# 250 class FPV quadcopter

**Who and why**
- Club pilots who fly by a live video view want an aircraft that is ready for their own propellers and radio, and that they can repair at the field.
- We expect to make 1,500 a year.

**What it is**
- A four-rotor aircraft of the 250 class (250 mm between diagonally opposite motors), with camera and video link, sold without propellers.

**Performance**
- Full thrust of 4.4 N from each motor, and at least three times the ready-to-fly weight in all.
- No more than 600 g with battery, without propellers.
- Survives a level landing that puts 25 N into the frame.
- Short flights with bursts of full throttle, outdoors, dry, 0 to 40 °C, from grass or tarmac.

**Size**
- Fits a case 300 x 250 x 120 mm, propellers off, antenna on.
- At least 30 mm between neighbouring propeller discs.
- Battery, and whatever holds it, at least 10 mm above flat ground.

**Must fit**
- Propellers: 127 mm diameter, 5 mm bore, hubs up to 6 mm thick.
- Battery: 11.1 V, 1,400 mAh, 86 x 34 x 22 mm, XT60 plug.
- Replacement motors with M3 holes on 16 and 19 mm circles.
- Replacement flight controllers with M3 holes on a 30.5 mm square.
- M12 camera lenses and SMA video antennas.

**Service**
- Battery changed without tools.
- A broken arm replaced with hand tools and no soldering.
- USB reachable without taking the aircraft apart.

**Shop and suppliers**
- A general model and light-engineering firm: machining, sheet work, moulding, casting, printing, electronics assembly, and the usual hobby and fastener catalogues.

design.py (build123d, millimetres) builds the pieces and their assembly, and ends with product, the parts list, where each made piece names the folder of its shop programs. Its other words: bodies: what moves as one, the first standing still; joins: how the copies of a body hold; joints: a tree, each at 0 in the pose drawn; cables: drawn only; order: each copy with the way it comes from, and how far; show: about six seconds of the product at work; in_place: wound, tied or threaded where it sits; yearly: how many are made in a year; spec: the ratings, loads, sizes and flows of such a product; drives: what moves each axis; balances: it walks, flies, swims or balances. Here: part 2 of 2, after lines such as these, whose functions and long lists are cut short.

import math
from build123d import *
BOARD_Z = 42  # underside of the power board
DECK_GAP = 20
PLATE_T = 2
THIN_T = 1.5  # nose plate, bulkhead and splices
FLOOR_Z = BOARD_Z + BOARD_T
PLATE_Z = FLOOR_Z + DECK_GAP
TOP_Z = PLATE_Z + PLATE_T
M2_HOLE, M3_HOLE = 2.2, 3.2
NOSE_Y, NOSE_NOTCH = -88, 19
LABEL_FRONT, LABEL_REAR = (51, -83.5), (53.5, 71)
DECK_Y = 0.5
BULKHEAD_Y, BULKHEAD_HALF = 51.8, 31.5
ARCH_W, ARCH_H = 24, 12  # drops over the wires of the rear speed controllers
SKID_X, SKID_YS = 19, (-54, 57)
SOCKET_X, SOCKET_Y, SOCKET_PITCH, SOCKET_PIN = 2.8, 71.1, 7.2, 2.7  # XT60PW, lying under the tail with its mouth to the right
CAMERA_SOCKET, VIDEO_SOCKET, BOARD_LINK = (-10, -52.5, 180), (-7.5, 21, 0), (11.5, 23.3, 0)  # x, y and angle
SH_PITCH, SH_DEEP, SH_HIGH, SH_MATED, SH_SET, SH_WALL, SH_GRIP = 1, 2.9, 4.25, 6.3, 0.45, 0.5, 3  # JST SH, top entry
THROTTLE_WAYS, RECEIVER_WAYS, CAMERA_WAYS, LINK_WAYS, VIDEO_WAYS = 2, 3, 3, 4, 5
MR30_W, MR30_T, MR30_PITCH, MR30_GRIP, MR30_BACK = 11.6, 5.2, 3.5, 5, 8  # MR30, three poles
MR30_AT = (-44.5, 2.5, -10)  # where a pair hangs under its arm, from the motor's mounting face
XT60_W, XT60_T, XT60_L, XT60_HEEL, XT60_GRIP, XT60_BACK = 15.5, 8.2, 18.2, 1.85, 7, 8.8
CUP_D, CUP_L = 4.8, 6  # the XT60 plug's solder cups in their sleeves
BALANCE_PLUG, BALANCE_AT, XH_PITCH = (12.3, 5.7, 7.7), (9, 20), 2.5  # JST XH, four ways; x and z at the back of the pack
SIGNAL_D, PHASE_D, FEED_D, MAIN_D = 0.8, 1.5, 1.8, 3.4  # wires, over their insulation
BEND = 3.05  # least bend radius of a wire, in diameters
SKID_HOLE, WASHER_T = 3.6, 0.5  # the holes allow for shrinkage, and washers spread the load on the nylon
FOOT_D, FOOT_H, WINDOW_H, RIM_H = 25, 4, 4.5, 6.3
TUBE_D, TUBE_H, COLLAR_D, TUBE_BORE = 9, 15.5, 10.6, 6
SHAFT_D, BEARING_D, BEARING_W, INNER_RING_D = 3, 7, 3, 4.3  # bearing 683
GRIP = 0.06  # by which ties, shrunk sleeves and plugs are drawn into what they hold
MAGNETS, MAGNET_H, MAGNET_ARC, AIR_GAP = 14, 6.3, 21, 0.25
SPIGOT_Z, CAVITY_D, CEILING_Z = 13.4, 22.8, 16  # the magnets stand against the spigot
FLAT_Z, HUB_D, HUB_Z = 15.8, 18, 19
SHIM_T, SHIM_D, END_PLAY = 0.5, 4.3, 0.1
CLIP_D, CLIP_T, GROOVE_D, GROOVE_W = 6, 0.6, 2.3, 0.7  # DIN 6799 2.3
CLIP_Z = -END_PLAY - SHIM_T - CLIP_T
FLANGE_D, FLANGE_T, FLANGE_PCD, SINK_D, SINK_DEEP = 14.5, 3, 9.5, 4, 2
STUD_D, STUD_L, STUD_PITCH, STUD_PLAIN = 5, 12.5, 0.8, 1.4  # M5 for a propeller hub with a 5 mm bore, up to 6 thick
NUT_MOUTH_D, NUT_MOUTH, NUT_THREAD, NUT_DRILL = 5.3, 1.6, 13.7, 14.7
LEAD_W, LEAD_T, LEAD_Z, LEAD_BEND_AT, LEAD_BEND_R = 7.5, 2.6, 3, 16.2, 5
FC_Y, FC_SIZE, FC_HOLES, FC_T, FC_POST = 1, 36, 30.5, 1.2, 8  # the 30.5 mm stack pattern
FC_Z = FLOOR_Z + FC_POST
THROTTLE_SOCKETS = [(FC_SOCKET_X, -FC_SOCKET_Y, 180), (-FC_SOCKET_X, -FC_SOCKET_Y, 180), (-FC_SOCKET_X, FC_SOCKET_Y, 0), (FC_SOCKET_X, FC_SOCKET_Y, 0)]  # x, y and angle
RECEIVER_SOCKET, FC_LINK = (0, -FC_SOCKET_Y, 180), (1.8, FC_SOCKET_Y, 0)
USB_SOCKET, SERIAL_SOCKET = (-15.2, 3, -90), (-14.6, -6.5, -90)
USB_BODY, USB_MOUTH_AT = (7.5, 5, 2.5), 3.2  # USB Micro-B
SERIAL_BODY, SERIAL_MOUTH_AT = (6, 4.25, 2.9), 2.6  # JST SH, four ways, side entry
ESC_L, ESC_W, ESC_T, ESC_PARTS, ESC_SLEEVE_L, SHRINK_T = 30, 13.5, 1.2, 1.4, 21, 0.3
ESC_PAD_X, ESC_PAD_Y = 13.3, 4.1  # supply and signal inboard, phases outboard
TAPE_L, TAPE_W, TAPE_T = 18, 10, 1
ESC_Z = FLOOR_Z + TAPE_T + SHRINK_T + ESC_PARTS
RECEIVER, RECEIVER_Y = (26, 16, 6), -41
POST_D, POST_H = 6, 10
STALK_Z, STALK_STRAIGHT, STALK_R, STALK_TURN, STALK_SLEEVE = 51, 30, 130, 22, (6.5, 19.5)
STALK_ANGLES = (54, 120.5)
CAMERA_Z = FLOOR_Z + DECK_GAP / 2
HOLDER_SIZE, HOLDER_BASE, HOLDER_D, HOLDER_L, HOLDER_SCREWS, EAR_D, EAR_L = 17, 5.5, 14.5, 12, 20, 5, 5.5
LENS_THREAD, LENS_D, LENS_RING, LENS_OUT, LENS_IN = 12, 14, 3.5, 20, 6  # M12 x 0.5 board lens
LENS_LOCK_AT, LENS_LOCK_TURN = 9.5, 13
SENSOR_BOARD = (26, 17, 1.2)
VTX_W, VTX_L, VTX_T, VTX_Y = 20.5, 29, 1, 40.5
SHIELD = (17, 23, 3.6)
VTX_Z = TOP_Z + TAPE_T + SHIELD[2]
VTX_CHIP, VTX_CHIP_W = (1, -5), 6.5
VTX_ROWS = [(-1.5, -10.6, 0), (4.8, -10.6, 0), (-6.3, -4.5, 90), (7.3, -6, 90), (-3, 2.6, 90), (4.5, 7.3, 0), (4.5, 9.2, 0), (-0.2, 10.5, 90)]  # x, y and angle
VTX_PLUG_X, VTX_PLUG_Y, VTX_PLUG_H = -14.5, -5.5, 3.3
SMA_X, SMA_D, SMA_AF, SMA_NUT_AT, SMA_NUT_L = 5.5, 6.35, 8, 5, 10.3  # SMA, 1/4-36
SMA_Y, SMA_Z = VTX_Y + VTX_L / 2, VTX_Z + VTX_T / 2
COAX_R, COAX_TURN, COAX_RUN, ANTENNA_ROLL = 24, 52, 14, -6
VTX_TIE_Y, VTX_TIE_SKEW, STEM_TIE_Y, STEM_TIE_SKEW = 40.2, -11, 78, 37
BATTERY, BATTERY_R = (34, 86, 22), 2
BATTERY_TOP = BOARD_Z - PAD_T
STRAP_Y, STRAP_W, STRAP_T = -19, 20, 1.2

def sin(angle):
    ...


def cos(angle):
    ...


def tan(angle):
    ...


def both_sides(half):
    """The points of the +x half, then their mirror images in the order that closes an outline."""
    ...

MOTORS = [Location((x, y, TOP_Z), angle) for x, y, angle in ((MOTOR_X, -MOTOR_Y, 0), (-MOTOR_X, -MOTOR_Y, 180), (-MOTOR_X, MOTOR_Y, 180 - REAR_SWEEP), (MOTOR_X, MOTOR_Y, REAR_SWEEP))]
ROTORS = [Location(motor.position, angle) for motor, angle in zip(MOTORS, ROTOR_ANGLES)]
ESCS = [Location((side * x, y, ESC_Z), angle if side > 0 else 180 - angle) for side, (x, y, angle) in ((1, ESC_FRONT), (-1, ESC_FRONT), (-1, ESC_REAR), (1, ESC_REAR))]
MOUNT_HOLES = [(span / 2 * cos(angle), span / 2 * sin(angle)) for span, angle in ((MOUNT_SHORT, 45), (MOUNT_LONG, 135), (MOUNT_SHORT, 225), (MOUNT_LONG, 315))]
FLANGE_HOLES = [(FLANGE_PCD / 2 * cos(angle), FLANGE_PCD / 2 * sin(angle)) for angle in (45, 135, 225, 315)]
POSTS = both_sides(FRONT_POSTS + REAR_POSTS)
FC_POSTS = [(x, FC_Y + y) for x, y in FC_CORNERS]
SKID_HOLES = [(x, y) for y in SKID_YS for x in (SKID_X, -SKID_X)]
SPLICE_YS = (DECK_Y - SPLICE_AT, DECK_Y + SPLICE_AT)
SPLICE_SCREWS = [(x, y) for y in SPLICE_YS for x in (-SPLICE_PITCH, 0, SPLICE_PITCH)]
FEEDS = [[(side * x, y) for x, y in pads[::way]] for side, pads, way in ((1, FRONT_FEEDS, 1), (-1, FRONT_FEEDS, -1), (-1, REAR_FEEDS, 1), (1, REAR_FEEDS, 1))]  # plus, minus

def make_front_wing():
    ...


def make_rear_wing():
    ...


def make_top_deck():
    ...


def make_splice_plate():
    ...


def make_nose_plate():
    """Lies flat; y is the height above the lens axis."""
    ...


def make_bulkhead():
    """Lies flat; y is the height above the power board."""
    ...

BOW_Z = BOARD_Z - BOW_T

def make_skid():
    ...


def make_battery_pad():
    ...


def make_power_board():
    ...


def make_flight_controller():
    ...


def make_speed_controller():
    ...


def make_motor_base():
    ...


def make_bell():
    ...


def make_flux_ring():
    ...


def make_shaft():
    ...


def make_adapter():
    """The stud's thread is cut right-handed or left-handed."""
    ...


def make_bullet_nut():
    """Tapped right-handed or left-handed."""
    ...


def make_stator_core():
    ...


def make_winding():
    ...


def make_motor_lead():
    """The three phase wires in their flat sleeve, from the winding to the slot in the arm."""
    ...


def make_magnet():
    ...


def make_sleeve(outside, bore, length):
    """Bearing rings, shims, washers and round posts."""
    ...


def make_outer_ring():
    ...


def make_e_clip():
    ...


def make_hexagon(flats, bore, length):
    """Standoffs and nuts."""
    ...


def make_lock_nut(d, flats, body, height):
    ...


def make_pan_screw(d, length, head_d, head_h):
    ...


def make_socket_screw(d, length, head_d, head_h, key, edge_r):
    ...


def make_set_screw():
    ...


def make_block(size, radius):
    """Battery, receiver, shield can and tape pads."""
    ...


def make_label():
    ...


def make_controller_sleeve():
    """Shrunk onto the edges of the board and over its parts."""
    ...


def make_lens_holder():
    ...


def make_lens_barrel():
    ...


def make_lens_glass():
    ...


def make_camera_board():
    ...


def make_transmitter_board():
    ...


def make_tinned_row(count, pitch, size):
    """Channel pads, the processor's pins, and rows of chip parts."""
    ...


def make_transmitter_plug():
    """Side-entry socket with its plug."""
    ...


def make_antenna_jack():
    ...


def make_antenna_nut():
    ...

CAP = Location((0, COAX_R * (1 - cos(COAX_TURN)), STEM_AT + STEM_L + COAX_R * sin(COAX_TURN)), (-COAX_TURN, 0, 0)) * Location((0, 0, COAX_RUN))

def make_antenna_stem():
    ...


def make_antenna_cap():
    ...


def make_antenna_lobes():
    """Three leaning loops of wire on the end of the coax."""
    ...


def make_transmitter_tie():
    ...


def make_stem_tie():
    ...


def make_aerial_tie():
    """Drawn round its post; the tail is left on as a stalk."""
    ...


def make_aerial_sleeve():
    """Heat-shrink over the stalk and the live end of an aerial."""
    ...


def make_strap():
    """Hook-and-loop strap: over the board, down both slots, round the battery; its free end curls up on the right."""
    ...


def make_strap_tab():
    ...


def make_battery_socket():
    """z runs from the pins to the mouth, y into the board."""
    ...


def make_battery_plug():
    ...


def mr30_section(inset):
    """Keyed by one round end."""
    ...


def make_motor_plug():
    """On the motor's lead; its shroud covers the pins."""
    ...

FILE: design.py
def make_motor_socket():
    """On the speed controller's phase wires."""
    with BuildPart() as socket:
        extrude(mr30_section(0), amount=-MR30_BACK)
        extrude(mr30_section(0.6 - GRIP / 2), amount=MR30_GRIP)
    return socket.part


def sh_section(ways, inset, z):
    """The housing, or inside it the tongue, keyed by two cut corners."""
    with BuildSketch(Plane(origin=(0, SH_SET, z)), mode=Mode.PRIVATE) as section:
        Rectangle((ways + 2) * SH_PITCH - 2 * inset, SH_DEEP - 2 * inset)
        if inset:
            chamfer(section.vertices().group_by(Axis.Y)[0], SH_WALL)
    return section.sketch


def make_signal_socket(ways):
    with BuildPart() as socket:
        extrude(sh_section(ways, 0, 0), amount=SH_HIGH)
        extrude(sh_section(ways, SH_WALL, SH_HIGH), amount=-SH_GRIP, mode=Mode.SUBTRACT)
    return socket.part


def make_signal_plug(ways):
    """Shares the origin of its socket."""
    with BuildPart() as plug:
        extrude(sh_section(ways, 0, SH_HIGH), amount=SH_MATED - SH_HIGH)
        extrude(sh_section(ways, SH_WALL - GRIP / 2, SH_HIGH), amount=-SH_GRIP)
    return plug.part


def make_side_socket(body, mouth_at, wall, corner):
    """The USB and serial sockets; the mouth faces -y, and its lower corners are cut."""
    width, deep, high = body
    with BuildPart() as socket:
        with BuildSketch(Plane.XZ.offset(mouth_at)) as face:
            Rectangle(width, high, align=(Align.CENTER, Align.MIN))
            chamfer(face.vertices().group_by(Axis.Y)[0], corner)
        extrude(amount=-deep)
        offset(amount=-wall, openings=socket.faces().sort_by(Axis.Y)[0])
    return socket.part


def at(x, y, z):
    return Location((x, y, z))


def on_board(board, place):
    """A part at (x, y, angle) on the top of a board."""
    return board * Location((*place[:2], 0), place[2])


FLIP = Location((0, 0, 0), (180, 0, 0))
FORWARD = Location((0, 0, 0), (90, 0, 0))
NOSE = at(0, NOSE_Y, CAMERA_Z) * FORWARD
CAMERA = NOSE * at(0, 0, THIN_T)
VTX = at(0, VTX_Y, VTX_Z)
SMA = at(SMA_X, SMA_Y, SMA_Z) * Location((0, 0, 0), (-90, 0, 0))
ANTENNA = SMA * Location((0, 0, 0), ANTENNA_ROLL)
STALKS = [Location((SKID_X, SKID_YS[0], STALK_Z), STALK_ANGLES[0]), Location((-SKID_X, SKID_YS[0], STALK_Z), STALK_ANGLES[1]) * FLIP]
BEARING_ZS = (0, TUBE_H - BEARING_W)
FOCUS_LOCK = Location((0, 0, LENS_LOCK_AT), LENS_LOCK_TURN) * Location((0, 0, 0), (-90, 0, 0))
XT60 = Plane((SOCKET_X, SOCKET_Y, BOARD_Z - XT60_T / 2), x_dir=(0, -1, 0), z_dir=(-1, 0, 0)).location
XT60_MOUTH = XT60 * at(0, 0, XT60_L - XT60_HEEL)
WAISTS = (1, -1, 1, -1)  # the side of each arm that faces the other wing
MR30S = [motor * Plane((MR30_AT[0], side * MR30_AT[1], MR30_AT[2]), x_dir=(0, 0, 1), z_dir=(1, 0, 0)).location for motor, side in zip(MOTORS, WAISTS)]
FLOOR, FC_TOP = at(0, 0, FLOOR_Z), at(0, FC_Y, FC_Z + FC_T)
THROTTLES, RECEIVER_PORT = [on_board(FC_TOP, place) for place in THROTTLE_SOCKETS], on_board(FC_TOP, RECEIVER_SOCKET)
LINKS, CAMERA_PORT, VIDEO_PORT = [on_board(FLOOR, BOARD_LINK), on_board(FC_TOP, FC_LINK)], on_board(FLOOR, CAMERA_SOCKET), on_board(FLOOR, VIDEO_SOCKET)
BALANCE = at(BALANCE_AT[0], (BATTERY[1] + BALANCE_PLUG[1]) / 2, BALANCE_AT[1])

if __name__ == "__main__":
    base, core, winding, lead = make_motor_base(), make_stator_core(), make_winding(), make_motor_lead()
    bell, flux_ring, magnet, shaft = make_bell(), make_flux_ring(), make_magnet(), make_shaft()
    adapter, bullet_nut, e_clip = make_adapter(), make_bullet_nut(), make_e_clip()
    inner_ring, outer_ring, shim = make_sleeve(INNER_RING_D, SHAFT_D, BEARING_W), make_outer_ring(), make_sleeve(SHIM_D, SHAFT_D + 0.05, SHIM_T)
    splice, label, controller, controller_sleeve = make_splice_plate(), make_label(), make_speed_controller(), make_controller_sleeve()
    standoff, spacer, aerial_post = make_hexagon(5.5, 3, DECK_GAP), make_sleeve(POST_D, M3_HOLE, FC_POST), make_sleeve(POST_D, 3, POST_H)
    nylon_screw, nylon_nut, washer = make_pan_screw(3, 14, 5.6, 2.4), make_hexagon(5.5, 3, 2.4), make_sleeve(7, M3_HOLE, WASHER_T)
    splice_nut, lock_nut, tape = make_lock_nut(2, 4, 1.6, 2.2), make_lock_nut(3, 5.5, 2.4, 4), make_block((TAPE_L, TAPE_W, TAPE_T), 1)
    frame_screw, skid_screw, camera_screw = make_pan_screw(3, 8, 5.6, 2.4), make_pan_screw(3, 12, 5.6, 2.4), make_pan_screw(2, 8, 4, 1.6)
    motor_screw, splice_screw, adapter_screw = make_socket_screw(3, 6, 5.7, 1.65, 2, 1.4), make_socket_screw(2, 8, 3.8, 2, 1.5, 0.2), make_socket_screw(2, 4, 3.8, 2, 1.5, 0.2)
    aerial_tie, aerial_sleeve = make_aerial_tie(), make_aerial_sleeve()
    motor_plug, motor_socket = make_motor_plug(), make_motor_socket()
    sockets, plugs = ({ways: make(ways) for ways in (THROTTLE_WAYS, RECEIVER_WAYS, CAMERA_WAYS, LINK_WAYS, VIDEO_WAYS)} for make in (make_signal_socket, make_signal_plug))
    pins, chips = make_tinned_row(8, 0.8, (0.4, 1, 0.4)), make_tinned_row(5, 1.2, (0.6, 1.2, 0.5))
    assembly = Compound(children=[
        at(0, 0, BOARD_Z) * make_power_board(),  # Power board-1
        at(0, 0, 0) * make_skid(),  # Skid-1
        at(0, 0, PLATE_Z) * make_front_wing(),  # Front wing-1
        at(0, 0, PLATE_Z) * make_rear_wing(),  # Rear wing-1
        at(0, DECK_Y, PLATE_Z) * make_top_deck(),  # Top deck-1
        *[Location((0, y, PLATE_Z - THIN_T), angle) * splice for y, angle in zip(SPLICE_YS, (180, 0))],  # Splice plate
        *[at(x, y, TOP_Z) * splice_screw for x, y in SPLICE_SCREWS],  # Splice screw
        *[at(x, y, PLATE_Z - THIN_T) * FLIP * splice_nut for x, y in SPLICE_SCREWS],  # Splice nut
        NOSE * make_nose_plate(),  # Nose plate-1
        at(0, BULKHEAD_Y + THIN_T / 2, FLOOR_Z) * FORWARD * make_bulkhead(),  # Bulkhead-1
        *[at(x, y, FLOOR_Z) * standoff for x, y in POSTS],  # Standoff
        *[at(x, y, BOARD_Z) * FLIP * frame_screw for x, y in POSTS],  # Frame screw
        *[at(x, y, TOP_Z) * frame_screw for x, y in POSTS],  # Frame screw
        *[at(x, y, BOW_Z - WASHER_T) * washer for x, y in SKID_HOLES],  # Skid washer
        *[at(x, y, BOW_Z - WASHER_T) * FLIP * skid_screw for x, y in SKID_HOLES],  # Skid screw
        *[at(x, y, FLOOR_Z) * aerial_post for x, y in SKID_HOLES[:2]],  # Aerial post
        *[at(x, y, FLOOR_Z) * lock_nut for x, y in SKID_HOLES[2:]],  # Skid nut
        *[at(x, y, TOP_Z) * label for x, y in both_sides([LABEL_FRONT, LABEL_REAR])],  # Label
        *[motor * base for motor in MOTORS],  # Motor base
        *[motor * core for motor in MOTORS],  # Stator core
        *[motor * winding for motor in MOTORS],  # Winding
        *[motor * lead for motor in MOTORS],  # Motor lead
        *[motor * at(x, y, -PLATE_T) * FLIP * motor_screw for motor in MOTORS for x, y in MOUNT_HOLES],  # Motor screw
        *[motor * at(0, 0, z) * outer_ring for motor in MOTORS for z in BEARING_ZS],  # Bearing outer ring
        *[rotor * at(0, 0, z) * inner_ring for rotor in ROTORS for z in BEARING_ZS],  # Bearing inner ring
        *[rotor * bell for rotor in ROTORS],  # Bell
        *[rotor * flux_ring for rotor in ROTORS],  # Flux ring
        *[rotor * Location((0, 0, 0), 360 / MAGNETS * k) * magnet for rotor in ROTORS for k in range(MAGNETS)],  # Magnet
        *[rotor * shaft for rotor in ROTORS],  # Shaft
        *[rotor * at(0, 0, CLIP_Z + CLIP_T) * shim for rotor in ROTORS],  # Shim
        *[rotor * at(0, 0, CLIP_Z) * e_clip for rotor in ROTORS],  # E-clip
        *[rotor * at(0, 0, HUB_Z) * adapter for rotor in ROTORS[0::2]],  # Left-hand adapter
        *[rotor * at(0, 0, HUB_Z) * adapter for rotor in ROTORS[1::2]],  # Right-hand adapter
        *[rotor * at(x, y, HUB_Z + FLANGE_T - SINK_DEEP) * adapter_screw for rotor in ROTORS for x, y in FLANGE_HOLES],  # Adapter screw
        *[rotor * at(0, 0, HUB_Z + FLANGE_T) * bullet_nut for rotor in ROTORS[0::2]],  # Left-hand nut
        *[rotor * at(0, 0, HUB_Z + FLANGE_T) * bullet_nut for rotor in ROTORS[1::2]],  # Right-hand nut
        *[place * controller for place in ESCS],  # Speed controller
        *[place * controller_sleeve for place in ESCS],  # Controller sleeve
        *[place * at(0, 0, FLOOR_Z - ESC_Z) * tape for place in ESCS],  # Tape pad
        at(0, RECEIVER_Y, FLOOR_Z) * tape,  # Tape pad-5
        Location((0, VTX_Y - 1, TOP_Z), 90) * tape,  # Tape pad-6
        at(0, RECEIVER_Y, FLOOR_Z + TAPE_T) * make_block(RECEIVER, 1),  # Receiver-1
        *[stalk * aerial_tie for stalk in STALKS],  # Aerial tie
        *[stalk * aerial_sleeve for stalk in STALKS],  # Aerial sleeve
        at(0, FC_Y, FC_Z) * make_flight_controller(),  # Flight controller-1
        *[at(x, y, FLOOR_Z) * spacer for x, y in FC_POSTS],  # Nylon spacer
        *[at(x, y, BOARD_Z) * FLIP * nylon_screw for x, y in FC_POSTS],  # Nylon screw
        *[at(x, y, FC_Z + FC_T) * nylon_nut for x, y in FC_POSTS],  # Nylon nut
        NOSE * make_camera_board(),  # Camera board-1
        *[NOSE * at(x, 0, -SENSOR_BOARD[2]) * FLIP * camera_screw for x in (HOLDER_SCREWS / 2, -HOLDER_SCREWS / 2)],  # Camera screw
        CAMERA * make_lens_holder(),  # Lens holder-1
        CAMERA * make_lens_barrel(),  # Lens barrel-1
        CAMERA * make_lens_glass(),  # Lens glass-1
        CAMERA * FOCUS_LOCK * at(0, 0, LENS_THREAD / 2 + 2 - GRIP / 2) * make_set_screw(),  # Focus lock screw-1
        VTX * make_transmitter_board(),  # Transmitter board-1
        VTX * at(0, -1.5, -SHIELD[2]) * make_block(SHIELD, 0.3),  # Transmitter shield-1
        VTX * at(0.8, 1.7 - VTX_L / 2, VTX_T) * make_tinned_row(11, 1.3, (1, 2, 0.4)),  # Transmitter pads-1
        *[VTX * Location((*VTX_CHIP, VTX_T), angle) * at(0, VTX_CHIP_W / 2 + 0.5, 0) * pins for angle in (0, 90, 180, 270)],  # Transmitter pins
        *[VTX * Location((x, y, VTX_T), angle) * chips for x, y, angle in VTX_ROWS],  # Transmitter chips
        VTX * make_transmitter_plug(),  # Transmitter plug-1
        VTX * at(6.7, 2, VTX_T) * make_block((2.2, 4.5, 0.9), 0.2),  # Transmitter crystal-1
        VTX * at(-8.5, 4, VTX_T) * make_block((3.4, 2.6, 1.9), 0.2),  # Transmitter capacitor-1
        SMA * make_antenna_jack(),  # Antenna jack-1
        ANTENNA * make_antenna_nut(),  # Antenna nut-1
        ANTENNA * make_antenna_stem(),  # Antenna stem-1
        ANTENNA * CAP * make_antenna_cap(),  # Antenna cap-1
        ANTENNA * CAP * make_antenna_lobes(),  # Antenna lobes-1
        at(0, VTX_TIE_Y, VTX_Z) * make_transmitter_tie(),  # Transmitter tie-1
        at(SMA_X, STEM_TIE_Y, SMA_Z) * make_stem_tie(),  # Stem tie-1
        at(0, 0, BATTERY_TOP) * make_battery_pad(),  # Battery pad-1
        at(0, 0, BATTERY_TOP - BATTERY[2]) * make_block(BATTERY, BATTERY_R),  # Battery-1
        at(0, STRAP_Y, 0) * make_strap(),  # Strap-1
        at(BATTERY[0] / 2 + STRAP_T, STRAP_Y, 32) * make_strap_tab(),  # Strap tab-1
        XT60 * make_battery_socket(),  # Battery socket-1
        XT60_MOUTH * make_battery_plug(),  # Battery plug-1
        BALANCE * make_block(BALANCE_PLUG, 0.4),  # Balance plug-1
        *[place * motor_plug for place in MR30S],  # Motor plug
        *[place * motor_socket for place in MR30S],  # Motor socket
        *[place * sockets[THROTTLE_WAYS] for place in THROTTLES],  # Throttle socket
        *[place * plugs[THROTTLE_WAYS] for place in THROTTLES],  # Throttle plug
        *[place * sockets[LINK_WAYS] for place in LINKS],  # Link socket
        *[place * plugs[LINK_WAYS] for place in LINKS],  # Link plug
        RECEIVER_PORT * sockets[RECEIVER_WAYS],  # Receiver socket-1
        RECEIVER_PORT * plugs[RECEIVER_WAYS],  # Receiver plug-1
        CAMERA_PORT * sockets[CAMERA_WAYS],  # Camera socket-1
        CAMERA_PORT * plugs[CAMERA_WAYS],  # Camera plug-1
        VIDEO_PORT * sockets[VIDEO_WAYS],  # Video socket-1
        VIDEO_PORT * plugs[VIDEO_WAYS],  # Video plug-1
        on_board(FC_TOP, USB_SOCKET) * make_side_socket(USB_BODY, USB_MOUTH_AT, 0.3, 1),  # USB socket-1
        on_board(FC_TOP, SERIAL_SOCKET) * make_side_socket(SERIAL_BODY, SERIAL_MOUTH_AT, 0.4, 0.8),  # Serial socket-1
    ])


def copies(piece, first, last=None):
    return [f"{piece}-{k}" for k in range(first, (last or first) + 1)]


def share(piece, motor, each):
    """The copies of a piece that belong to one motor, counted from 1."""
    return copies(piece, each * (motor - 1) + 1, each * motor)


def thread(male, d, pitch, start, end, x=0, y=0):
    return {"male": male, "d": d, "pitch": pitch, "from": [x, y, start], "to": [x, y, end]}


def made(folder, material, finish, *threads):
    return {"folder": folder, "material": material, "finish": finish, **({"threads": list(threads)} if threads else {})}


def bought(name, material, finish, grams, *threads, **more):
    return {"bought": name, "material": material, "finish": finish, "grams": grams, **({"threads": list(threads)} if threads else {}), **more}


def put(names, way=(0, 0, 1), travel=40):
    return {"put": [names] if isinstance(names, str) else names, "from": list(way), "travel": travel}


def way_of(place, direction):
    """A direction of a placed piece, in the product's frame."""
    return tuple((place * Location(direction)).position - place.position)


def spot(place, point, direction):
    """A point of a cable and its heading there, given on a placed piece."""
    return tuple((place * Location(point)).position), way_of(place, direction)


def wire(d, colour, *points):
    return {"d": d, "finish": f"{colour} rubber", "through": [["frame", [round(v, 2) for v in point], [round(v, 3) for v in Vector(way).normalized()]] for point, way in points]}


def laid(d, colour, *corners):
    """A wire in straight runs, bent round each corner."""
    corners = [Vector(corner) for corner in corners]
    ways = [(b - a).normalized() for a, b in zip(corners, corners[1:])]
    points = []
    for corner, before, after in zip(corners[1:], ways, ways[1:]):
        setback = BEND * d * tan(before.get_angle(after) / 2)
        points += [(corner - before * setback, before), (corner + after * setback, after)]
    return wire(d, colour, (corners[0], ways[0]), *points, (corners[-1], ways[-1]))


def pin(place, ways, k):
    """Where wire k, counted from 0, enters a signal plug."""
    return Vector(spot(place, ((k - (ways - 1) / 2) * SH_PITCH, SH_SET, SH_MATED), RISE)[0])


def level(point, z):
    return Vector(point.X, point.Y, z)


RISE, FALL, AFT, AHEAD = (0, 0, 1), (0, 0, -1), (0, 1, 0), (0, -1, 0)
NAMES = ("front left", "front right", "rear right", "rear left")
SPINS = (-1, 1, -1, 1)  # seen from above, 1 is anticlockwise
NUMBERS = (1, 2, 3, 4)
HIGH_RUN, LOW_RUN, FEED_RUN = PLATE_Z - 1.9, FLOOR_Z + ARCH_H - 0.8, FLOOR_Z + ARCH_H - 2.4  # heights at which wires are laid
DARK, LAMINATE, ALLOY = "#37393e anodised", "phenolic laminate", "aluminium 7075-T6"
MOTOR = "brushless outrunner motor 2206, 12 teeth, 14 poles, N42SH magnets, 0.2 mm laminations, 2300 KV, 11.1 V, 16 A, balanced, with sleeved leads"
BATTERY_PACK = "lithium polymer battery pack 3S, 11.1 V, 1400 mAh, 45C, 86 x 34 x 22, with balance lead"
SIGNAL_PORTS = {"Throttle": THROTTLE_WAYS, "Receiver": RECEIVER_WAYS, "Camera": CAMERA_WAYS, "Link": LINK_WAYS, "Video": VIDEO_WAYS}
ON_POWER_BOARD = ["Link socket-1", "Camera socket-1", "Video socket-1"]
ON_FLIGHT_CONTROLLER = [*copies("Throttle socket", 1, 4), "Receiver socket-1", "Link socket-2"]
TRANSMITTER = "video transmitter module 5.8 GHz 200 mW, 12 V 0.25 A, SMA"
AERIAL = "cloverleaf antenna 5.8 GHz in a mushroom cap, SMA plug"
LENS = "board lens M12 x 0.5, 2.8 mm"
STRAP = "hook-and-loop battery strap 20 x 200 with pull tab"
TIE = "cable tie 2.5 x 100, nylon, 80 N"


def hand(motor):
    return f"{'Left' if SPINS[motor - 1] < 0 else 'Right'}-hand {{}}-{(motor + 1) // 2}"


def stator_copies(n):
    return [f"Motor base-{n}", f"Stator core-{n}", f"Winding-{n}", f"Motor lead-{n}", *share("Bearing outer ring", n, 2)]


def rotor_copies(n):
    return [f"Bell-{n}", f"Flux ring-{n}", f"Shaft-{n}", f"Shim-{n}", f"E-clip-{n}", *share("Magnet", n, MAGNETS), *share("Bearing inner ring", n, 2)]


def hub_copies(n):
    return [hand(n).format("adapter"), hand(n).format("nut"), *share("Adapter screw", n, 4)]


def motor_group(n):
    return {"group": f"motor {n}", "steps": [
        {"put": stator_copies(n) + rotor_copies(n)}, put(hand(n).format("adapter"), RISE, 15), put(share("Adapter screw", n, 4), RISE, 20), put(hand(n).format("nut"), RISE, 20)]}


def controller_group(n):
    return {"group": f"controller {n}", "steps": [{"put": [f"Speed controller-{n}"]}, put(f"Controller sleeve-{n}", way_of(ESCS[n - 1], (1, 0, 0)), 30)]}


def arch(d, colour, start, end):
    """A short wire that rises from the power board and drops onto a higher pad in a half circle."""
    spring = Vector(*start, end.Z)
    span = end - spring
    return wire(d, colour, ((*start, FLOOR_Z), RISE), (spring, RISE), (spring + span / 2 + Vector(0, 0, span.length / 2), span), (end, FALL))


def motor_wires(n):
    """Out of the sleeve, down through the arm, and round a slack coil into the plug."""
    motor, side = MOTORS[n - 1], WAISTS[n - 1]
    return [wire(
        PHASE_D, "black",
        *[spot(motor, (x, side * y, z), (ahead, side * across, up)) for (x, y, z), (ahead, across, up) in (
            ((-LEAD_BEND_AT - LEAD_BEND_R * sin(45), k * 1.7, LEAD_Z - LEAD_BEND_R * (1 - cos(45))), (-1, 0, -1)),
            ((-LEAD_BEND_AT - LEAD_BEND_R, k * 1.7, LEAD_Z - LEAD_BEND_R), FALL),
            ((-23.5, 6 + k, -14 + 1.4 * k), (-0.5, 0.8, -0.7)),
            ((-37, 12.5, -19 + 1.7 * k), (-1, 0, -0.1)),
            ((-46, 2.5, -19.6 + 1.7 * k), (0, -1, 0)),
            ((-38, -8, -16.5 + 2.4 * k), (1, 0, 0.45)),
            ((-30.5, -8, -13 + 3 * k), (1, 0, 0.4)),
            ((-25.5, -2.8, -10.8 + 3.35 * k), (0, 1, 0.22)))],
        spot(MR30S[n - 1], (k * MR30_PITCH, 0, MR30_GRIP + MR30_BACK), FALL)) for k in (-1, 0, 1)]


def phase_wires(n):
    """Up from the speed controller, and out between two standoffs to its socket."""
    wires = []
    for k in (-1, 0, 1):
        pad = Vector(spot(ESCS[n - 1], (ESC_PAD_X, -WAISTS[n - 1] * k * ESC_PAD_Y, ESC_T), RISE)[0])
        bend, end = (Vector(spot(MR30S[n - 1], (k * MR30_PITCH, 0, -MR30_BACK - back), RISE)[0]) for back in (4, 0))
        wires.append(laid(PHASE_D, "black", pad, level(pad, end.Z), bend, end))
    return wires


def controller_wires(n):
    """Plus and minus from the power board, and the throttle signal from the flight controller."""
    plus, signal, minus = (Vector(spot(ESCS[n - 1], (-ESC_PAD_X, k * ESC_PAD_Y, ESC_T), RISE)[0]) for k in (1, 0, -1))
    plug, side = pin(THROTTLES[n - 1], THROTTLE_WAYS, 0), math.copysign(1, signal.X)
    feeds = list(zip(("red", "black"), FEEDS[n - 1], (plus, minus)))
    if signal.Y < 0:
        supply = [arch(FEED_D, colour, hole, pad) for colour, hole, pad in feeds]
        way = [(plug.X, -22, HIGH_RUN), (plug.X, -34, LOW_RUN)]
    else:
        supply = [laid(FEED_D, colour, (x, y, FLOOR_Z), (x, y, FEED_RUN), (x, pad.Y - 7, FEED_RUN), level(pad, FEED_RUN), pad) for colour, (x, y), pad in feeds]
        way = [(side * 15, 19.5, HIGH_RUN), (side * 15, 30, LOW_RUN + 3), (signal.X, 44, LOW_RUN)]
    return [*supply, laid(SIGNAL_D, ("yellow", "white")[n % 2], plug, level(plug, HIGH_RUN), *way, level(signal, LOW_RUN), signal)]


def battery_lead(colour, side):
    """From the plug's cup round a half turn, and forward under the rear bow; it hangs no lower than the pack."""
    (x, y, z), out = spot(XT60_MOUTH, (side * SOCKET_PITCH / 2, 0, XT60_BACK + CUP_L), RISE)
    r, end_x = BEND * MAIN_D, -6 - side * 2.5
    return wire(MAIN_D, colour, ((x, y, z), out), ((x - r, y, z - r), FALL), ((x, y, z - 2 * r), (1, 0, 0)), ((end_x - 12, y, z - 2 * r), (1, 0, 0)),
                ((end_x, y - 12, z - 2 * r + 1), (0, -1, 0.2)), ((end_x, BATTERY[1] / 2, 23), (0, -1, 0.3)))


def balance_wire(k, colour):
    start = Vector(spot(BALANCE, ((k - 1.5) * XH_PITCH, 0, BALANCE_PLUG[2]), RISE)[0])
    corner = start + Vector(0, 0, 4)
    return laid(SIGNAL_D, colour, start, corner, (corner.X, BATTERY[1] / 2, corner.Z))


def link_wire(k, colour):
    """From the power board up to the flight controller."""
    low, high = (pin(place, LINK_WAYS, k) for place in LINKS)
    return laid(SIGNAL_D, colour, low, level(low, HIGH_RUN + 0.4 * k), level(high, HIGH_RUN + 0.4 * k), high)


def receiver_wire(k, colour):
    end, back, z = pin(RECEIVER_PORT, RECEIVER_WAYS, k), RECEIVER_Y + RECEIVER[1] / 2, FLOOR_Z + 4
    return laid(SIGNAL_D, colour, (end.X, back, z), (end.X, back + 6, z), (end.X, end.Y - 6, HIGH_RUN), level(end, HIGH_RUN), end)


def camera_wire(k, colour):
    """Aft from the camera, sinking to pass under the splice screws."""
    end, back, z = pin(CAMERA_PORT, CAMERA_WAYS, k), NOSE_Y + SENSOR_BOARD[2] + 4, CAMERA_Z + 4
    x = end.X - CAMERA_SOCKET[0]
    return laid(SIGNAL_D, colour, (x, back, z), (x, back + 9, z), level(end, z - 2), end)


def aerial_wire(stalk, side):
    turn = STALK_SLEEVE[0]
    return wire(0.8, "black", ((side * RECEIVER[0] / 2, RECEIVER_Y, FLOOR_Z + 4), (side, 0, 0)), spot(stalk, (STALK_STRAIGHT, 1, 0), (1, 0, 0)),
                spot(stalk, (STALK_STRAIGHT + (STALK_R + 0.9) * sin(turn), (STALK_R + 0.9) * cos(turn) - STALK_R, 0), (cos(turn), -sin(turn), 0)))


def video_wire(k, colour):
    """From the transmitter's plug, forward over the deck and down through a window."""
    y, z, end = VTX_Y + VTX_PLUG_Y - 4.5 + 1.5 * k, VTX_Z + VTX_T + 1.8, pin(VIDEO_PORT, VIDEO_WAYS, VIDEO_WAYS - 1 - k)
    return wire(SIGNAL_D, colour, ((VTX_PLUG_X, y, z), (-1, 0, 0)), ((VTX_PLUG_X - 2.8 - 0.2 * k, y - 2.8 - 0.1 * k, z - 0.5 * k), (0, -1, -0.15 * k)), ((-12.2 - 0.4 * k, 23.5 - 0.4 * k, 71.5 - 0.6 * k), (1, -0.6 - 0.05 * k, -0.4)),
                ((-5.6 - 0.9 * k, 19.5, 65), (0.1, 0.05, -1)), (level(end, LOW_RUN), FALL), (end, FALL))


product = {
    "name": "FPV quadcopter",
    "yearly": 1500,
    "pieces": {
        "Front wing": made("front_wing", ALLOY, DARK),
        "Rear wing": made("rear_wing", ALLOY, DARK),
        "Top deck": made("top_deck", ALLOY, DARK),
        "Splice plate": made("splice_plate", ALLOY, DARK),
        "Nose plate": made("nose_plate", LAMINATE, "#63686c plastic"),
        "Bulkhead": made("bulkhead", LAMINATE, "#a4aaab plastic"),
        "Skid": made("skid", "PA6", "white plastic"),
        "Battery pad": made("battery_pad", "foam", "black rubber"),
        "Power board": made("power_board", "FR4", "#141518 plastic"),
        "Flight controller": made("flight_controller", "FR4", "#17181c plastic"),
        "Speed controller": made("speed_controller", "FR4", "#17181c plastic"),

        "Motor base": bought(MOTOR, "aluminium", "aluminium", 4.6, *[thread(False, 3, 0.5, 0, FOOT_H, x, y) for x, y in MOUNT_HOLES]),
        "Bell": bought(MOTOR, "aluminium", "aluminium", 3.1, *[thread(False, 2, 0.4, HUB_Z, CEILING_Z, x, y) for x, y in FLANGE_HOLES]),
        "Flux ring": bought(MOTOR, "steel", "blackened steel", 6.6),
        "Shaft": bought(MOTOR, "hardened stainless steel", "stainless steel", 1.1),
        "Stator core": bought(MOTOR, "silicon steel", "#3f4a44 paint", 8.5),
        "Winding": bought(MOTOR, "copper", "copper", 4.3),
        "Motor lead": bought(MOTOR, "silicone", "#2b2d30 rubber", 0.5),
        "Magnet": bought(MOTOR, "neodymium", "nickel", 0.3),
        "Bearing outer ring": bought(MOTOR, "bearing steel", "steel", 0.3),
        "Bearing inner ring": bought(MOTOR, "bearing steel", "steel", 0.17),
        "Shim": bought(MOTOR, "brass", "brass", 0.03),
        "E-clip": bought(MOTOR, "spring steel", "blackened steel", 0.09),
        **{f"{side}-hand adapter": bought(f"propeller adapter for a 22 mm outrunner, four screws, M5 {side.lower()}-hand stud", "aluminium", "aluminium", 1.6,
                                          thread(True, STUD_D, STUD_PITCH, FLANGE_T + STUD_L, FLANGE_T + STUD_PLAIN)) for side in ("Left", "Right")},
        **{f"{side}-hand nut": bought(f"bullet propeller nut, M5 {side.lower()}-hand", "aluminium", finish, 1.4,
                                      thread(False, STUD_D, STUD_PITCH, NUT_MOUTH, NUT_THREAD)) for side, finish in (("Left", "black anodised"), ("Right", "aluminium"))},
        "Motor screw": {"bought": "ISO7380 M3x6", "finish": "blackened steel"},
        "Adapter screw": {"bought": "ISO4762 M2x4", "finish": "blackened steel"},
        "Splice screw": {"bought": "ISO4762 M2x8", "finish": "blackened steel"},
        "Splice nut": {"bought": "ISO10511 M2"},
        "Frame screw": {"bought": "ISO7045 M3x8", "finish": "blackened steel"},
        "Skid screw": {"bought": "ISO7045 M3x12", "finish": "blackened steel"},
        "Skid washer": {"bought": "ISO7089 M3"},
        "Skid nut": {"bought": "ISO10511 M3"},
        "Camera screw": {"bought": "ISO7045 M2x8"},
        "Focus lock screw": {"bought": "ISO4026 M2x2", "finish": "blackened steel"},
        "Standoff": bought("hexagon standoff M3 x 20, female-female, 5.5 across flats, aluminium", "aluminium", "black anodised", 1.1, thread(False, 3, 0.5, 0, DECK_GAP / 2), thread(False, 3, 0.5, DECK_GAP, DECK_GAP / 2)),
        "Aerial post": bought("aluminium round spacer M3 x 10, threaded, outside 6", "aluminium", "black anodised", 0.61, thread(False, 3, 0.5, 0, POST_H)),
        "Nylon spacer": bought("nylon round spacer 3.2 x 6 x 8", "nylon", "white plastic", 0.18),
        "Nylon screw": bought("nylon pan head screw M3 x 14", "nylon", "#3a3a3e plastic", 0.17, thread(True, 3, 0.5, 0, -14)),
        "Nylon nut": bought("nylon hexagon nut M3", "nylon", "#3a3a3e plastic", 0.05, thread(False, 3, 0.5, 0, 2.4)),
        "Label": bought("self-adhesive oval label 14.5 x 10.5", "PET", "white plastic", 0.02),
        "Tape pad": bought("double-sided foam tape pad 18 x 10 x 1", "foam", "dark grey rubber", 0.05),
        "Controller sleeve": bought("heat-shrink sleeve 20 flat, 21 long", "polyolefin", "#1b1c1f plastic", 0.3, flexible=True),
        "Receiver": bought("radio receiver module 2.4 GHz, 8 channels PPM, two aerials, 5 V 60 mA, sleeved", "plastic", "#4b5350 plastic", 4),
        "Aerial tie": bought(TIE, "pa66", "#d9574a plastic", 0.3, flexible=True),
        "Transmitter tie": bought(TIE, "pa66", "#d9574a plastic", 0.3, flexible=True),
        "Stem tie": bought(TIE, "pa66", "#d9574a plastic", 0.2, flexible=True),
        "Aerial sleeve": bought("heat-shrink sleeve 3.2, 30 long", "polyolefin", "#dcd88a plastic", 0.15, flexible=True),
        "Camera board": bought("board camera module 700 TVL, composite video, 12 V 70 mA", "FR4", "#16181b plastic", 3),
        "Lens holder": bought("lens holder M12, screws 20 apart", "ABS", "#26282d plastic", 1.6, thread(False, LENS_THREAD, 0.5, HOLDER_L, 0), *[thread(False, 2, 0.4, 0, EAR_L, x) for x in (HOLDER_SCREWS / 2, -HOLDER_SCREWS / 2)],
                              {"male": False, "d": 2, "pitch": 0.4, "from": list(spot(FOCUS_LOCK, (0, 0, HOLDER_D / 2), RISE)[0]), "to": list(spot(FOCUS_LOCK, (0, 0, LENS_THREAD / 2), RISE)[0])}),
        "Lens barrel": bought(LENS, "aluminium and glass", "black anodised", 3.8, thread(True, LENS_THREAD, 0.5, LENS_IN, LENS_OUT - LENS_RING)),
        "Lens glass": bought(LENS, "glass", "clear", 0.2),
        "Transmitter board": bought(TRANSMITTER, "FR4", "#22262c plastic", 2.2),
        "Transmitter shield": bought(TRANSMITTER, "tinplate", "nickel", 2.2),
        "Transmitter pads": bought(TRANSMITTER, "tin", "nickel", 0.05),
        "Transmitter pins": bought(TRANSMITTER, "tin", "nickel", 0.01),
        "Transmitter chips": bought(TRANSMITTER, "ceramic and tin", "nickel", 0.01),
        "Transmitter plug": bought(TRANSMITTER, "nylon", "white plastic", 0.4),
        "Transmitter crystal": bought(TRANSMITTER, "steel", "nickel", 0.03),
        "Transmitter capacitor": bought(TRANSMITTER, "epoxy", "#d49a4e plastic", 0.05),
        "Antenna jack": bought(TRANSMITTER, "brass", "gold", 1.8, thread(True, SMA_D, 0.706, SMA_NUT_AT + 4.5, 3)),
        "Antenna nut": bought(AERIAL, "brass", "gold", 2.8, thread(False, SMA_D, 0.706, SMA_NUT_AT, SMA_NUT_AT + 4.5)),
        "Antenna stem": bought(AERIAL, "coaxial cable", "white plastic", 3),
        "Antenna cap": bought(AERIAL, "ABS", "white plastic", 3.3),
        "Antenna lobes": bought(AERIAL, "copper", "copper", 0.7),
        "Battery": bought(BATTERY_PACK, "lithium polymer", "#23262b plastic", 115),
        "Balance plug": bought(BATTERY_PACK, "nylon", "white plastic", 0.4),
        "Strap": bought(STRAP, "fabric", "#141418 fabric", 2.6, flexible=True),
        "Strap tab": bought(STRAP, "fabric", "#c0281e fabric", 0.4),
        "Battery socket": bought("connector XT60PW male, lying on a board, with mounting lugs, 60 A", "nylon and brass", "#e2b714 plastic", 4),
        "Battery plug": bought("connector XT60 female plug, 60 A", "nylon and brass", "#e2b714 plastic", 3.8),
        "Motor plug": bought("connector MR30 male plug, three poles, 15 A steady, 30 A peak", "nylon and brass", "black plastic", 1.1),
        "Motor socket": bought("connector MR30 female, three poles, 15 A steady, 30 A peak", "nylon and brass", "black plastic", 1.1),
        **{f"{port} socket": bought(f"connector JST SH, {ways}-way top-entry socket, 1 A", "nylon and brass", "#efe6cf plastic", round(0.03 * ways, 2)) for port, ways in SIGNAL_PORTS.items()},
        **{f"{port} plug": bought(f"connector JST SH, {ways}-way plug, 1 A", "nylon and brass", "white plastic", round(0.02 * ways, 2)) for port, ways in SIGNAL_PORTS.items()},
        "USB socket": bought("connector USB Micro-B socket", "stainless steel", "nickel", 0.2),
        "Serial socket": bought("connector JST SH, 4-way side-entry socket, 1 A", "nylon and brass", "white plastic", 0.1),
    },
    "bodies": {"frame": ["Power board-1"], **{f"{NAMES[n - 1]} rotor": rotor_copies(n) + hub_copies(n) for n in NUMBERS}},
    # Motor, adapter and frame screws and the front skid screws are also locked with medium threadlocker
    "joins": [
        *[[f"Controller sleeve-{n}", f"Speed controller-{n}", "press"] for n in NUMBERS],  # slid on loose and shrunk with hot air
        *[[f"Controller sleeve-{n}", f"Tape pad-{n}", "glue"] for n in NUMBERS],
        *[[pad, "Power board-1", "glue"] for pad in (*copies("Tape pad", 1, 5), "Battery pad-1")],  # pads and labels are self-adhesive
        ["Receiver-1", "Tape pad-5", "glue"], ["Tape pad-6", "Top deck-1", "glue"], ["Transmitter shield-1", "Tape pad-6", "glue"],
        ["Label-1", "Front wing-1", "glue"], ["Label-4", "Front wing-1", "glue"], ["Label-2", "Rear wing-1", "glue"], ["Label-3", "Rear wing-1", "glue"],
        ["Transmitter tie-1", "Transmitter board-1", "tie"], ["Transmitter tie-1", "Top deck-1", "tie"], ["Stem tie-1", "Antenna stem-1", "tie"], ["Stem tie-1", "Rear wing-1", "tie"],
        *[[f"Aerial tie-{n}", f"Aerial post-{n}", "clamp"] for n in (1, 2)],  # drawn tight and held by its ratchet
        *[[f"Aerial sleeve-{n}", f"Aerial tie-{n}", "press"] for n in (1, 2)],  # slid on loose and shrunk with hot air
        ["Strap-1", "Battery-1", "tie"], ["Strap-1", "Power board-1", "tie"],  # closed by hook and loop, and opened for each charge
        *[[socket, "Power board-1", "solder"] for socket in ("Battery socket-1", *ON_POWER_BOARD)],
        *[[socket, "Flight controller-1", "solder"] for socket in ("USB socket-1", "Serial socket-1", *ON_FLIGHT_CONTROLLER)],
        # Plugs are held by their sprung contacts, and pulled by hand
        *[[socket.replace("socket", "plug"), socket, "press"] for socket in ("Battery socket-1", *copies("Motor socket", 1, 4), *ON_POWER_BOARD, *ON_FLIGHT_CONTROLLER)],
    ],
    "joints": [{"name": name, "type": "hinge", "on": "frame", "moves": f"{name} rotor", "at": list(motor.position), "axis": [0, 0, 1]} for name, motor in zip(NAMES, MOTORS)],
    # 2300 rpm/V on 11.1 V without load; 0.0042 N m/A at 12 A steady and 16 A peak
    "drives": [{"joint": NAMES[n - 1], "by": [f"Stator core-{n}", f"Flux ring-{n}"], "rated": 0.05, "peak": 0.066, "speed": 25500 * 6, "brake": False} for n in NUMBERS],
    "balances": True,
    # Battery rail: 3S pack, 11.1 V, 48 A steady and 64 A for seconds, by two 14 AWG leads and the XT60 pair to a buried spine in the middle of the power board.
    #   A flight pack has no cut-off, which would drop the aircraft; it is charged off the aircraft, by its balance lead.
    #   The flight controller reads its voltage, and from 10.5 V down sounds the buzzer on the power board; the tone also goes out on the video link's sound channel.
    # Motors 1 to 4: each has its speed controller (12 A, 16 A peak), fed through a 15 A fuse by a red and a black 20 AWG wire that are soldered before the skid goes on.
    #   Three phase wires reach the motor through a keyed MR30 pair under the arm. Rotor position is sensed on the idle phase; there are no encoders or brakes.
    #   A signal wire, plugged into the flight controller, sets each throttle. The controller's processor cuts the throttle back when its own sensor passes 100 C.
    # 5 V rail: step-down converter on the power board, 2 A, behind a 2 A fuse; a four-wire lead (5 V, ground, battery sense, buzzer) is plugged into both boards.
    #   Converter and USB each feed the rail through a Schottky diode, so USB powers only the flight controller and the receiver, never the battery rail.
    #   The flight controller makes 3.3 V for its processor, gyroscope, accelerometer, compass and barometer, and feeds the receiver by a three-wire lead; two aerials run up the stalks.
    # 12 V video rail: the battery through a 1 A fuse and a choke, 0.4 A; a three-wire lead to the camera, a five-wire lead to the transmitter, video by a track between their sockets.
    # Stop: the radio's disarm switch or loss of signal cuts all four drives; pulling the XT60 plug isolates them.
    "cables": [
        battery_lead("red", 1), battery_lead("black", -1),
        *[balance_wire(k, colour) for k, colour in enumerate(("black", "blue", "yellow", "red"))],
        *[cable for n in NUMBERS for cable in (*motor_wires(n), *phase_wires(n), *controller_wires(n))],
        *[link_wire(k, colour) for k, colour in enumerate(("red", "black", "orange", "brown"))],
        *[receiver_wire(k, colour) for k, colour in enumerate(("red", "black", "white"))],
        aerial_wire(STALKS[0], 1), aerial_wire(STALKS[1], -1),
        *[camera_wire(k, colour) for k, colour in enumerate(("red", "yellow", "black"))],
        *[video_wire(k, colour) for k, colour in enumerate(("green", "red", "black", "yellow", "blue"))],
    ],
    "order": [
        {"put": ["Power board-1"]},
        put(ON_POWER_BOARD, RISE, 20),
        put("Battery socket-1", FALL, 20),
        put(copies("Tape pad", 1, 5)),
        *[controller_group(n) for n in NUMBERS],
        *[put(f"@controller {n}") for n in NUMBERS],  # each comes with its wires on; its supply pair is soldered into the power board now, while the underside is free
        put(copies("Motor socket", 1, 4)),
        put(copies("Standoff", 1, 8)),
        put(copies("Frame screw", 1, 8), FALL, 20),
        put("Battery pad-1", FALL, 20),
        put("Skid-1", FALL, 60),
        put(copies("Skid washer", 1, 4), FALL, 50),
        put(copies("Skid screw", 1, 4), FALL, 50),
        put(copies("Aerial post", 1, 2) + copies("Skid nut", 1, 2)),
        put("Receiver-1"),
        {"put": copies("Aerial tie", 1, 2), "in_place": "tied"},
        {"put": copies("Aerial sleeve", 1, 2), "in_place": "threaded"},
        put(copies("Nylon screw", 1, 4), FALL, 20),
        put(copies("Nylon spacer", 1, 4)),
        {"group": "flight controller", "steps": [{"put": ["Flight controller-1"]}, put(["USB socket-1", "Serial socket-1", *ON_FLIGHT_CONTROLLER], RISE, 20)]},
        put("@flight controller"),
        put(copies("Nylon nut", 1, 4)),
        {"group": "nose", "steps": [
            {"put": ["Nose plate-1"]}, put("Camera board-1", AFT, 20), put("Lens holder-1", AHEAD, 20), put(copies("Camera screw", 1, 2), AFT, 20),
            put(["Lens barrel-1", "Lens glass-1"], AHEAD, 20), put("Focus lock screw-1", way_of(CAMERA * FOCUS_LOCK, RISE), 20)]},
        put("@nose", RISE, 50),
        put([*copies("Throttle plug", 1, 4), *copies("Link plug", 1, 2), "Receiver plug-1", "Camera plug-1"], RISE, 20),
        put("Bulkhead-1"),
        *[motor_group(n) for n in NUMBERS],
        {"group": "top", "steps": [
            {"put": ["Top deck-1"]}, put(copies("Splice plate", 1, 2), FALL, 20), put(["Front wing-1", "Rear wing-1"], RISE, 20),
            put(copies("Splice screw", 1, 6), RISE, 20), put(copies("Splice nut", 1, 6), FALL, 20),
            *[put(f"@motor {n}", RISE, 20) for n in NUMBERS], put(copies("Motor screw", 1, 16), FALL, 20),
            put("Tape pad-6", RISE, 20),
            put(["Transmitter board-1", "Transmitter shield-1", "Transmitter pads-1", "Transmitter plug-1", "Transmitter crystal-1", "Transmitter capacitor-1", "Antenna jack-1",
                 *copies("Transmitter pins", 1, 4), *copies("Transmitter chips", 1, len(VTX_ROWS))], RISE, 20),
            put(["Antenna nut-1", "Antenna stem-1", "Antenna cap-1", "Antenna lobes-1"], AFT, 40),
            {"put": ["Transmitter tie-1", "Stem tie-1"], "in_place": "tied"}]},
        put("@top", RISE, 60),
        put(copies("Frame screw", 9, 16)),
        *[put(f"Motor plug-{n}", way_of(MR30S[n - 1], RISE), 10) for n in NUMBERS],  # each went through its arm's slot with its motor
        put("Video plug-1", RISE, 30),  # through a window of the deck, and pressed home from the side
        put(copies("Label", 1, 4)),
        put(["Battery-1", "Balance plug-1"], FALL, 50),
        {"put": ["Strap-1", "Strap tab-1"], "in_place": "threaded"},
        {"put": ["Battery plug-1"], "path": [[-XT60_GRIP - 1, 0, 0], [0, 20, -10]]},
    ],
    "show": [{"move": {name: spin * 360 * count for name, spin, count in zip(NAMES, SPINS, turns)}, "seconds": seconds, "steady": True}
             for turns, seconds in (((1, 1, 1, 1), 1), ((3, 3, 3, 3), 1), ((5, 5, 6, 6), 1), ((8, 7, 8, 9), 1), ((11, 9, 11, 11), 1), ((12, 10, 12, 12), 1))],
    # The loads are full thrust on each motor, and a landing at five times the weight
    "spec": {"grams": 494, "volts": 11.1, "size": [223, None, None],
             "loads": [*[{"on": f"Motor base-{n}", "newtons": 4.4, "way": [0, 0, 1], "at": list(MOTORS[n - 1].position)} for n in NUMBERS],
                       {"on": "Power board-1", "newtons": 25, "way": [0, 0, -1], "at": [0, 0, FLOOR_Z]}]},
}
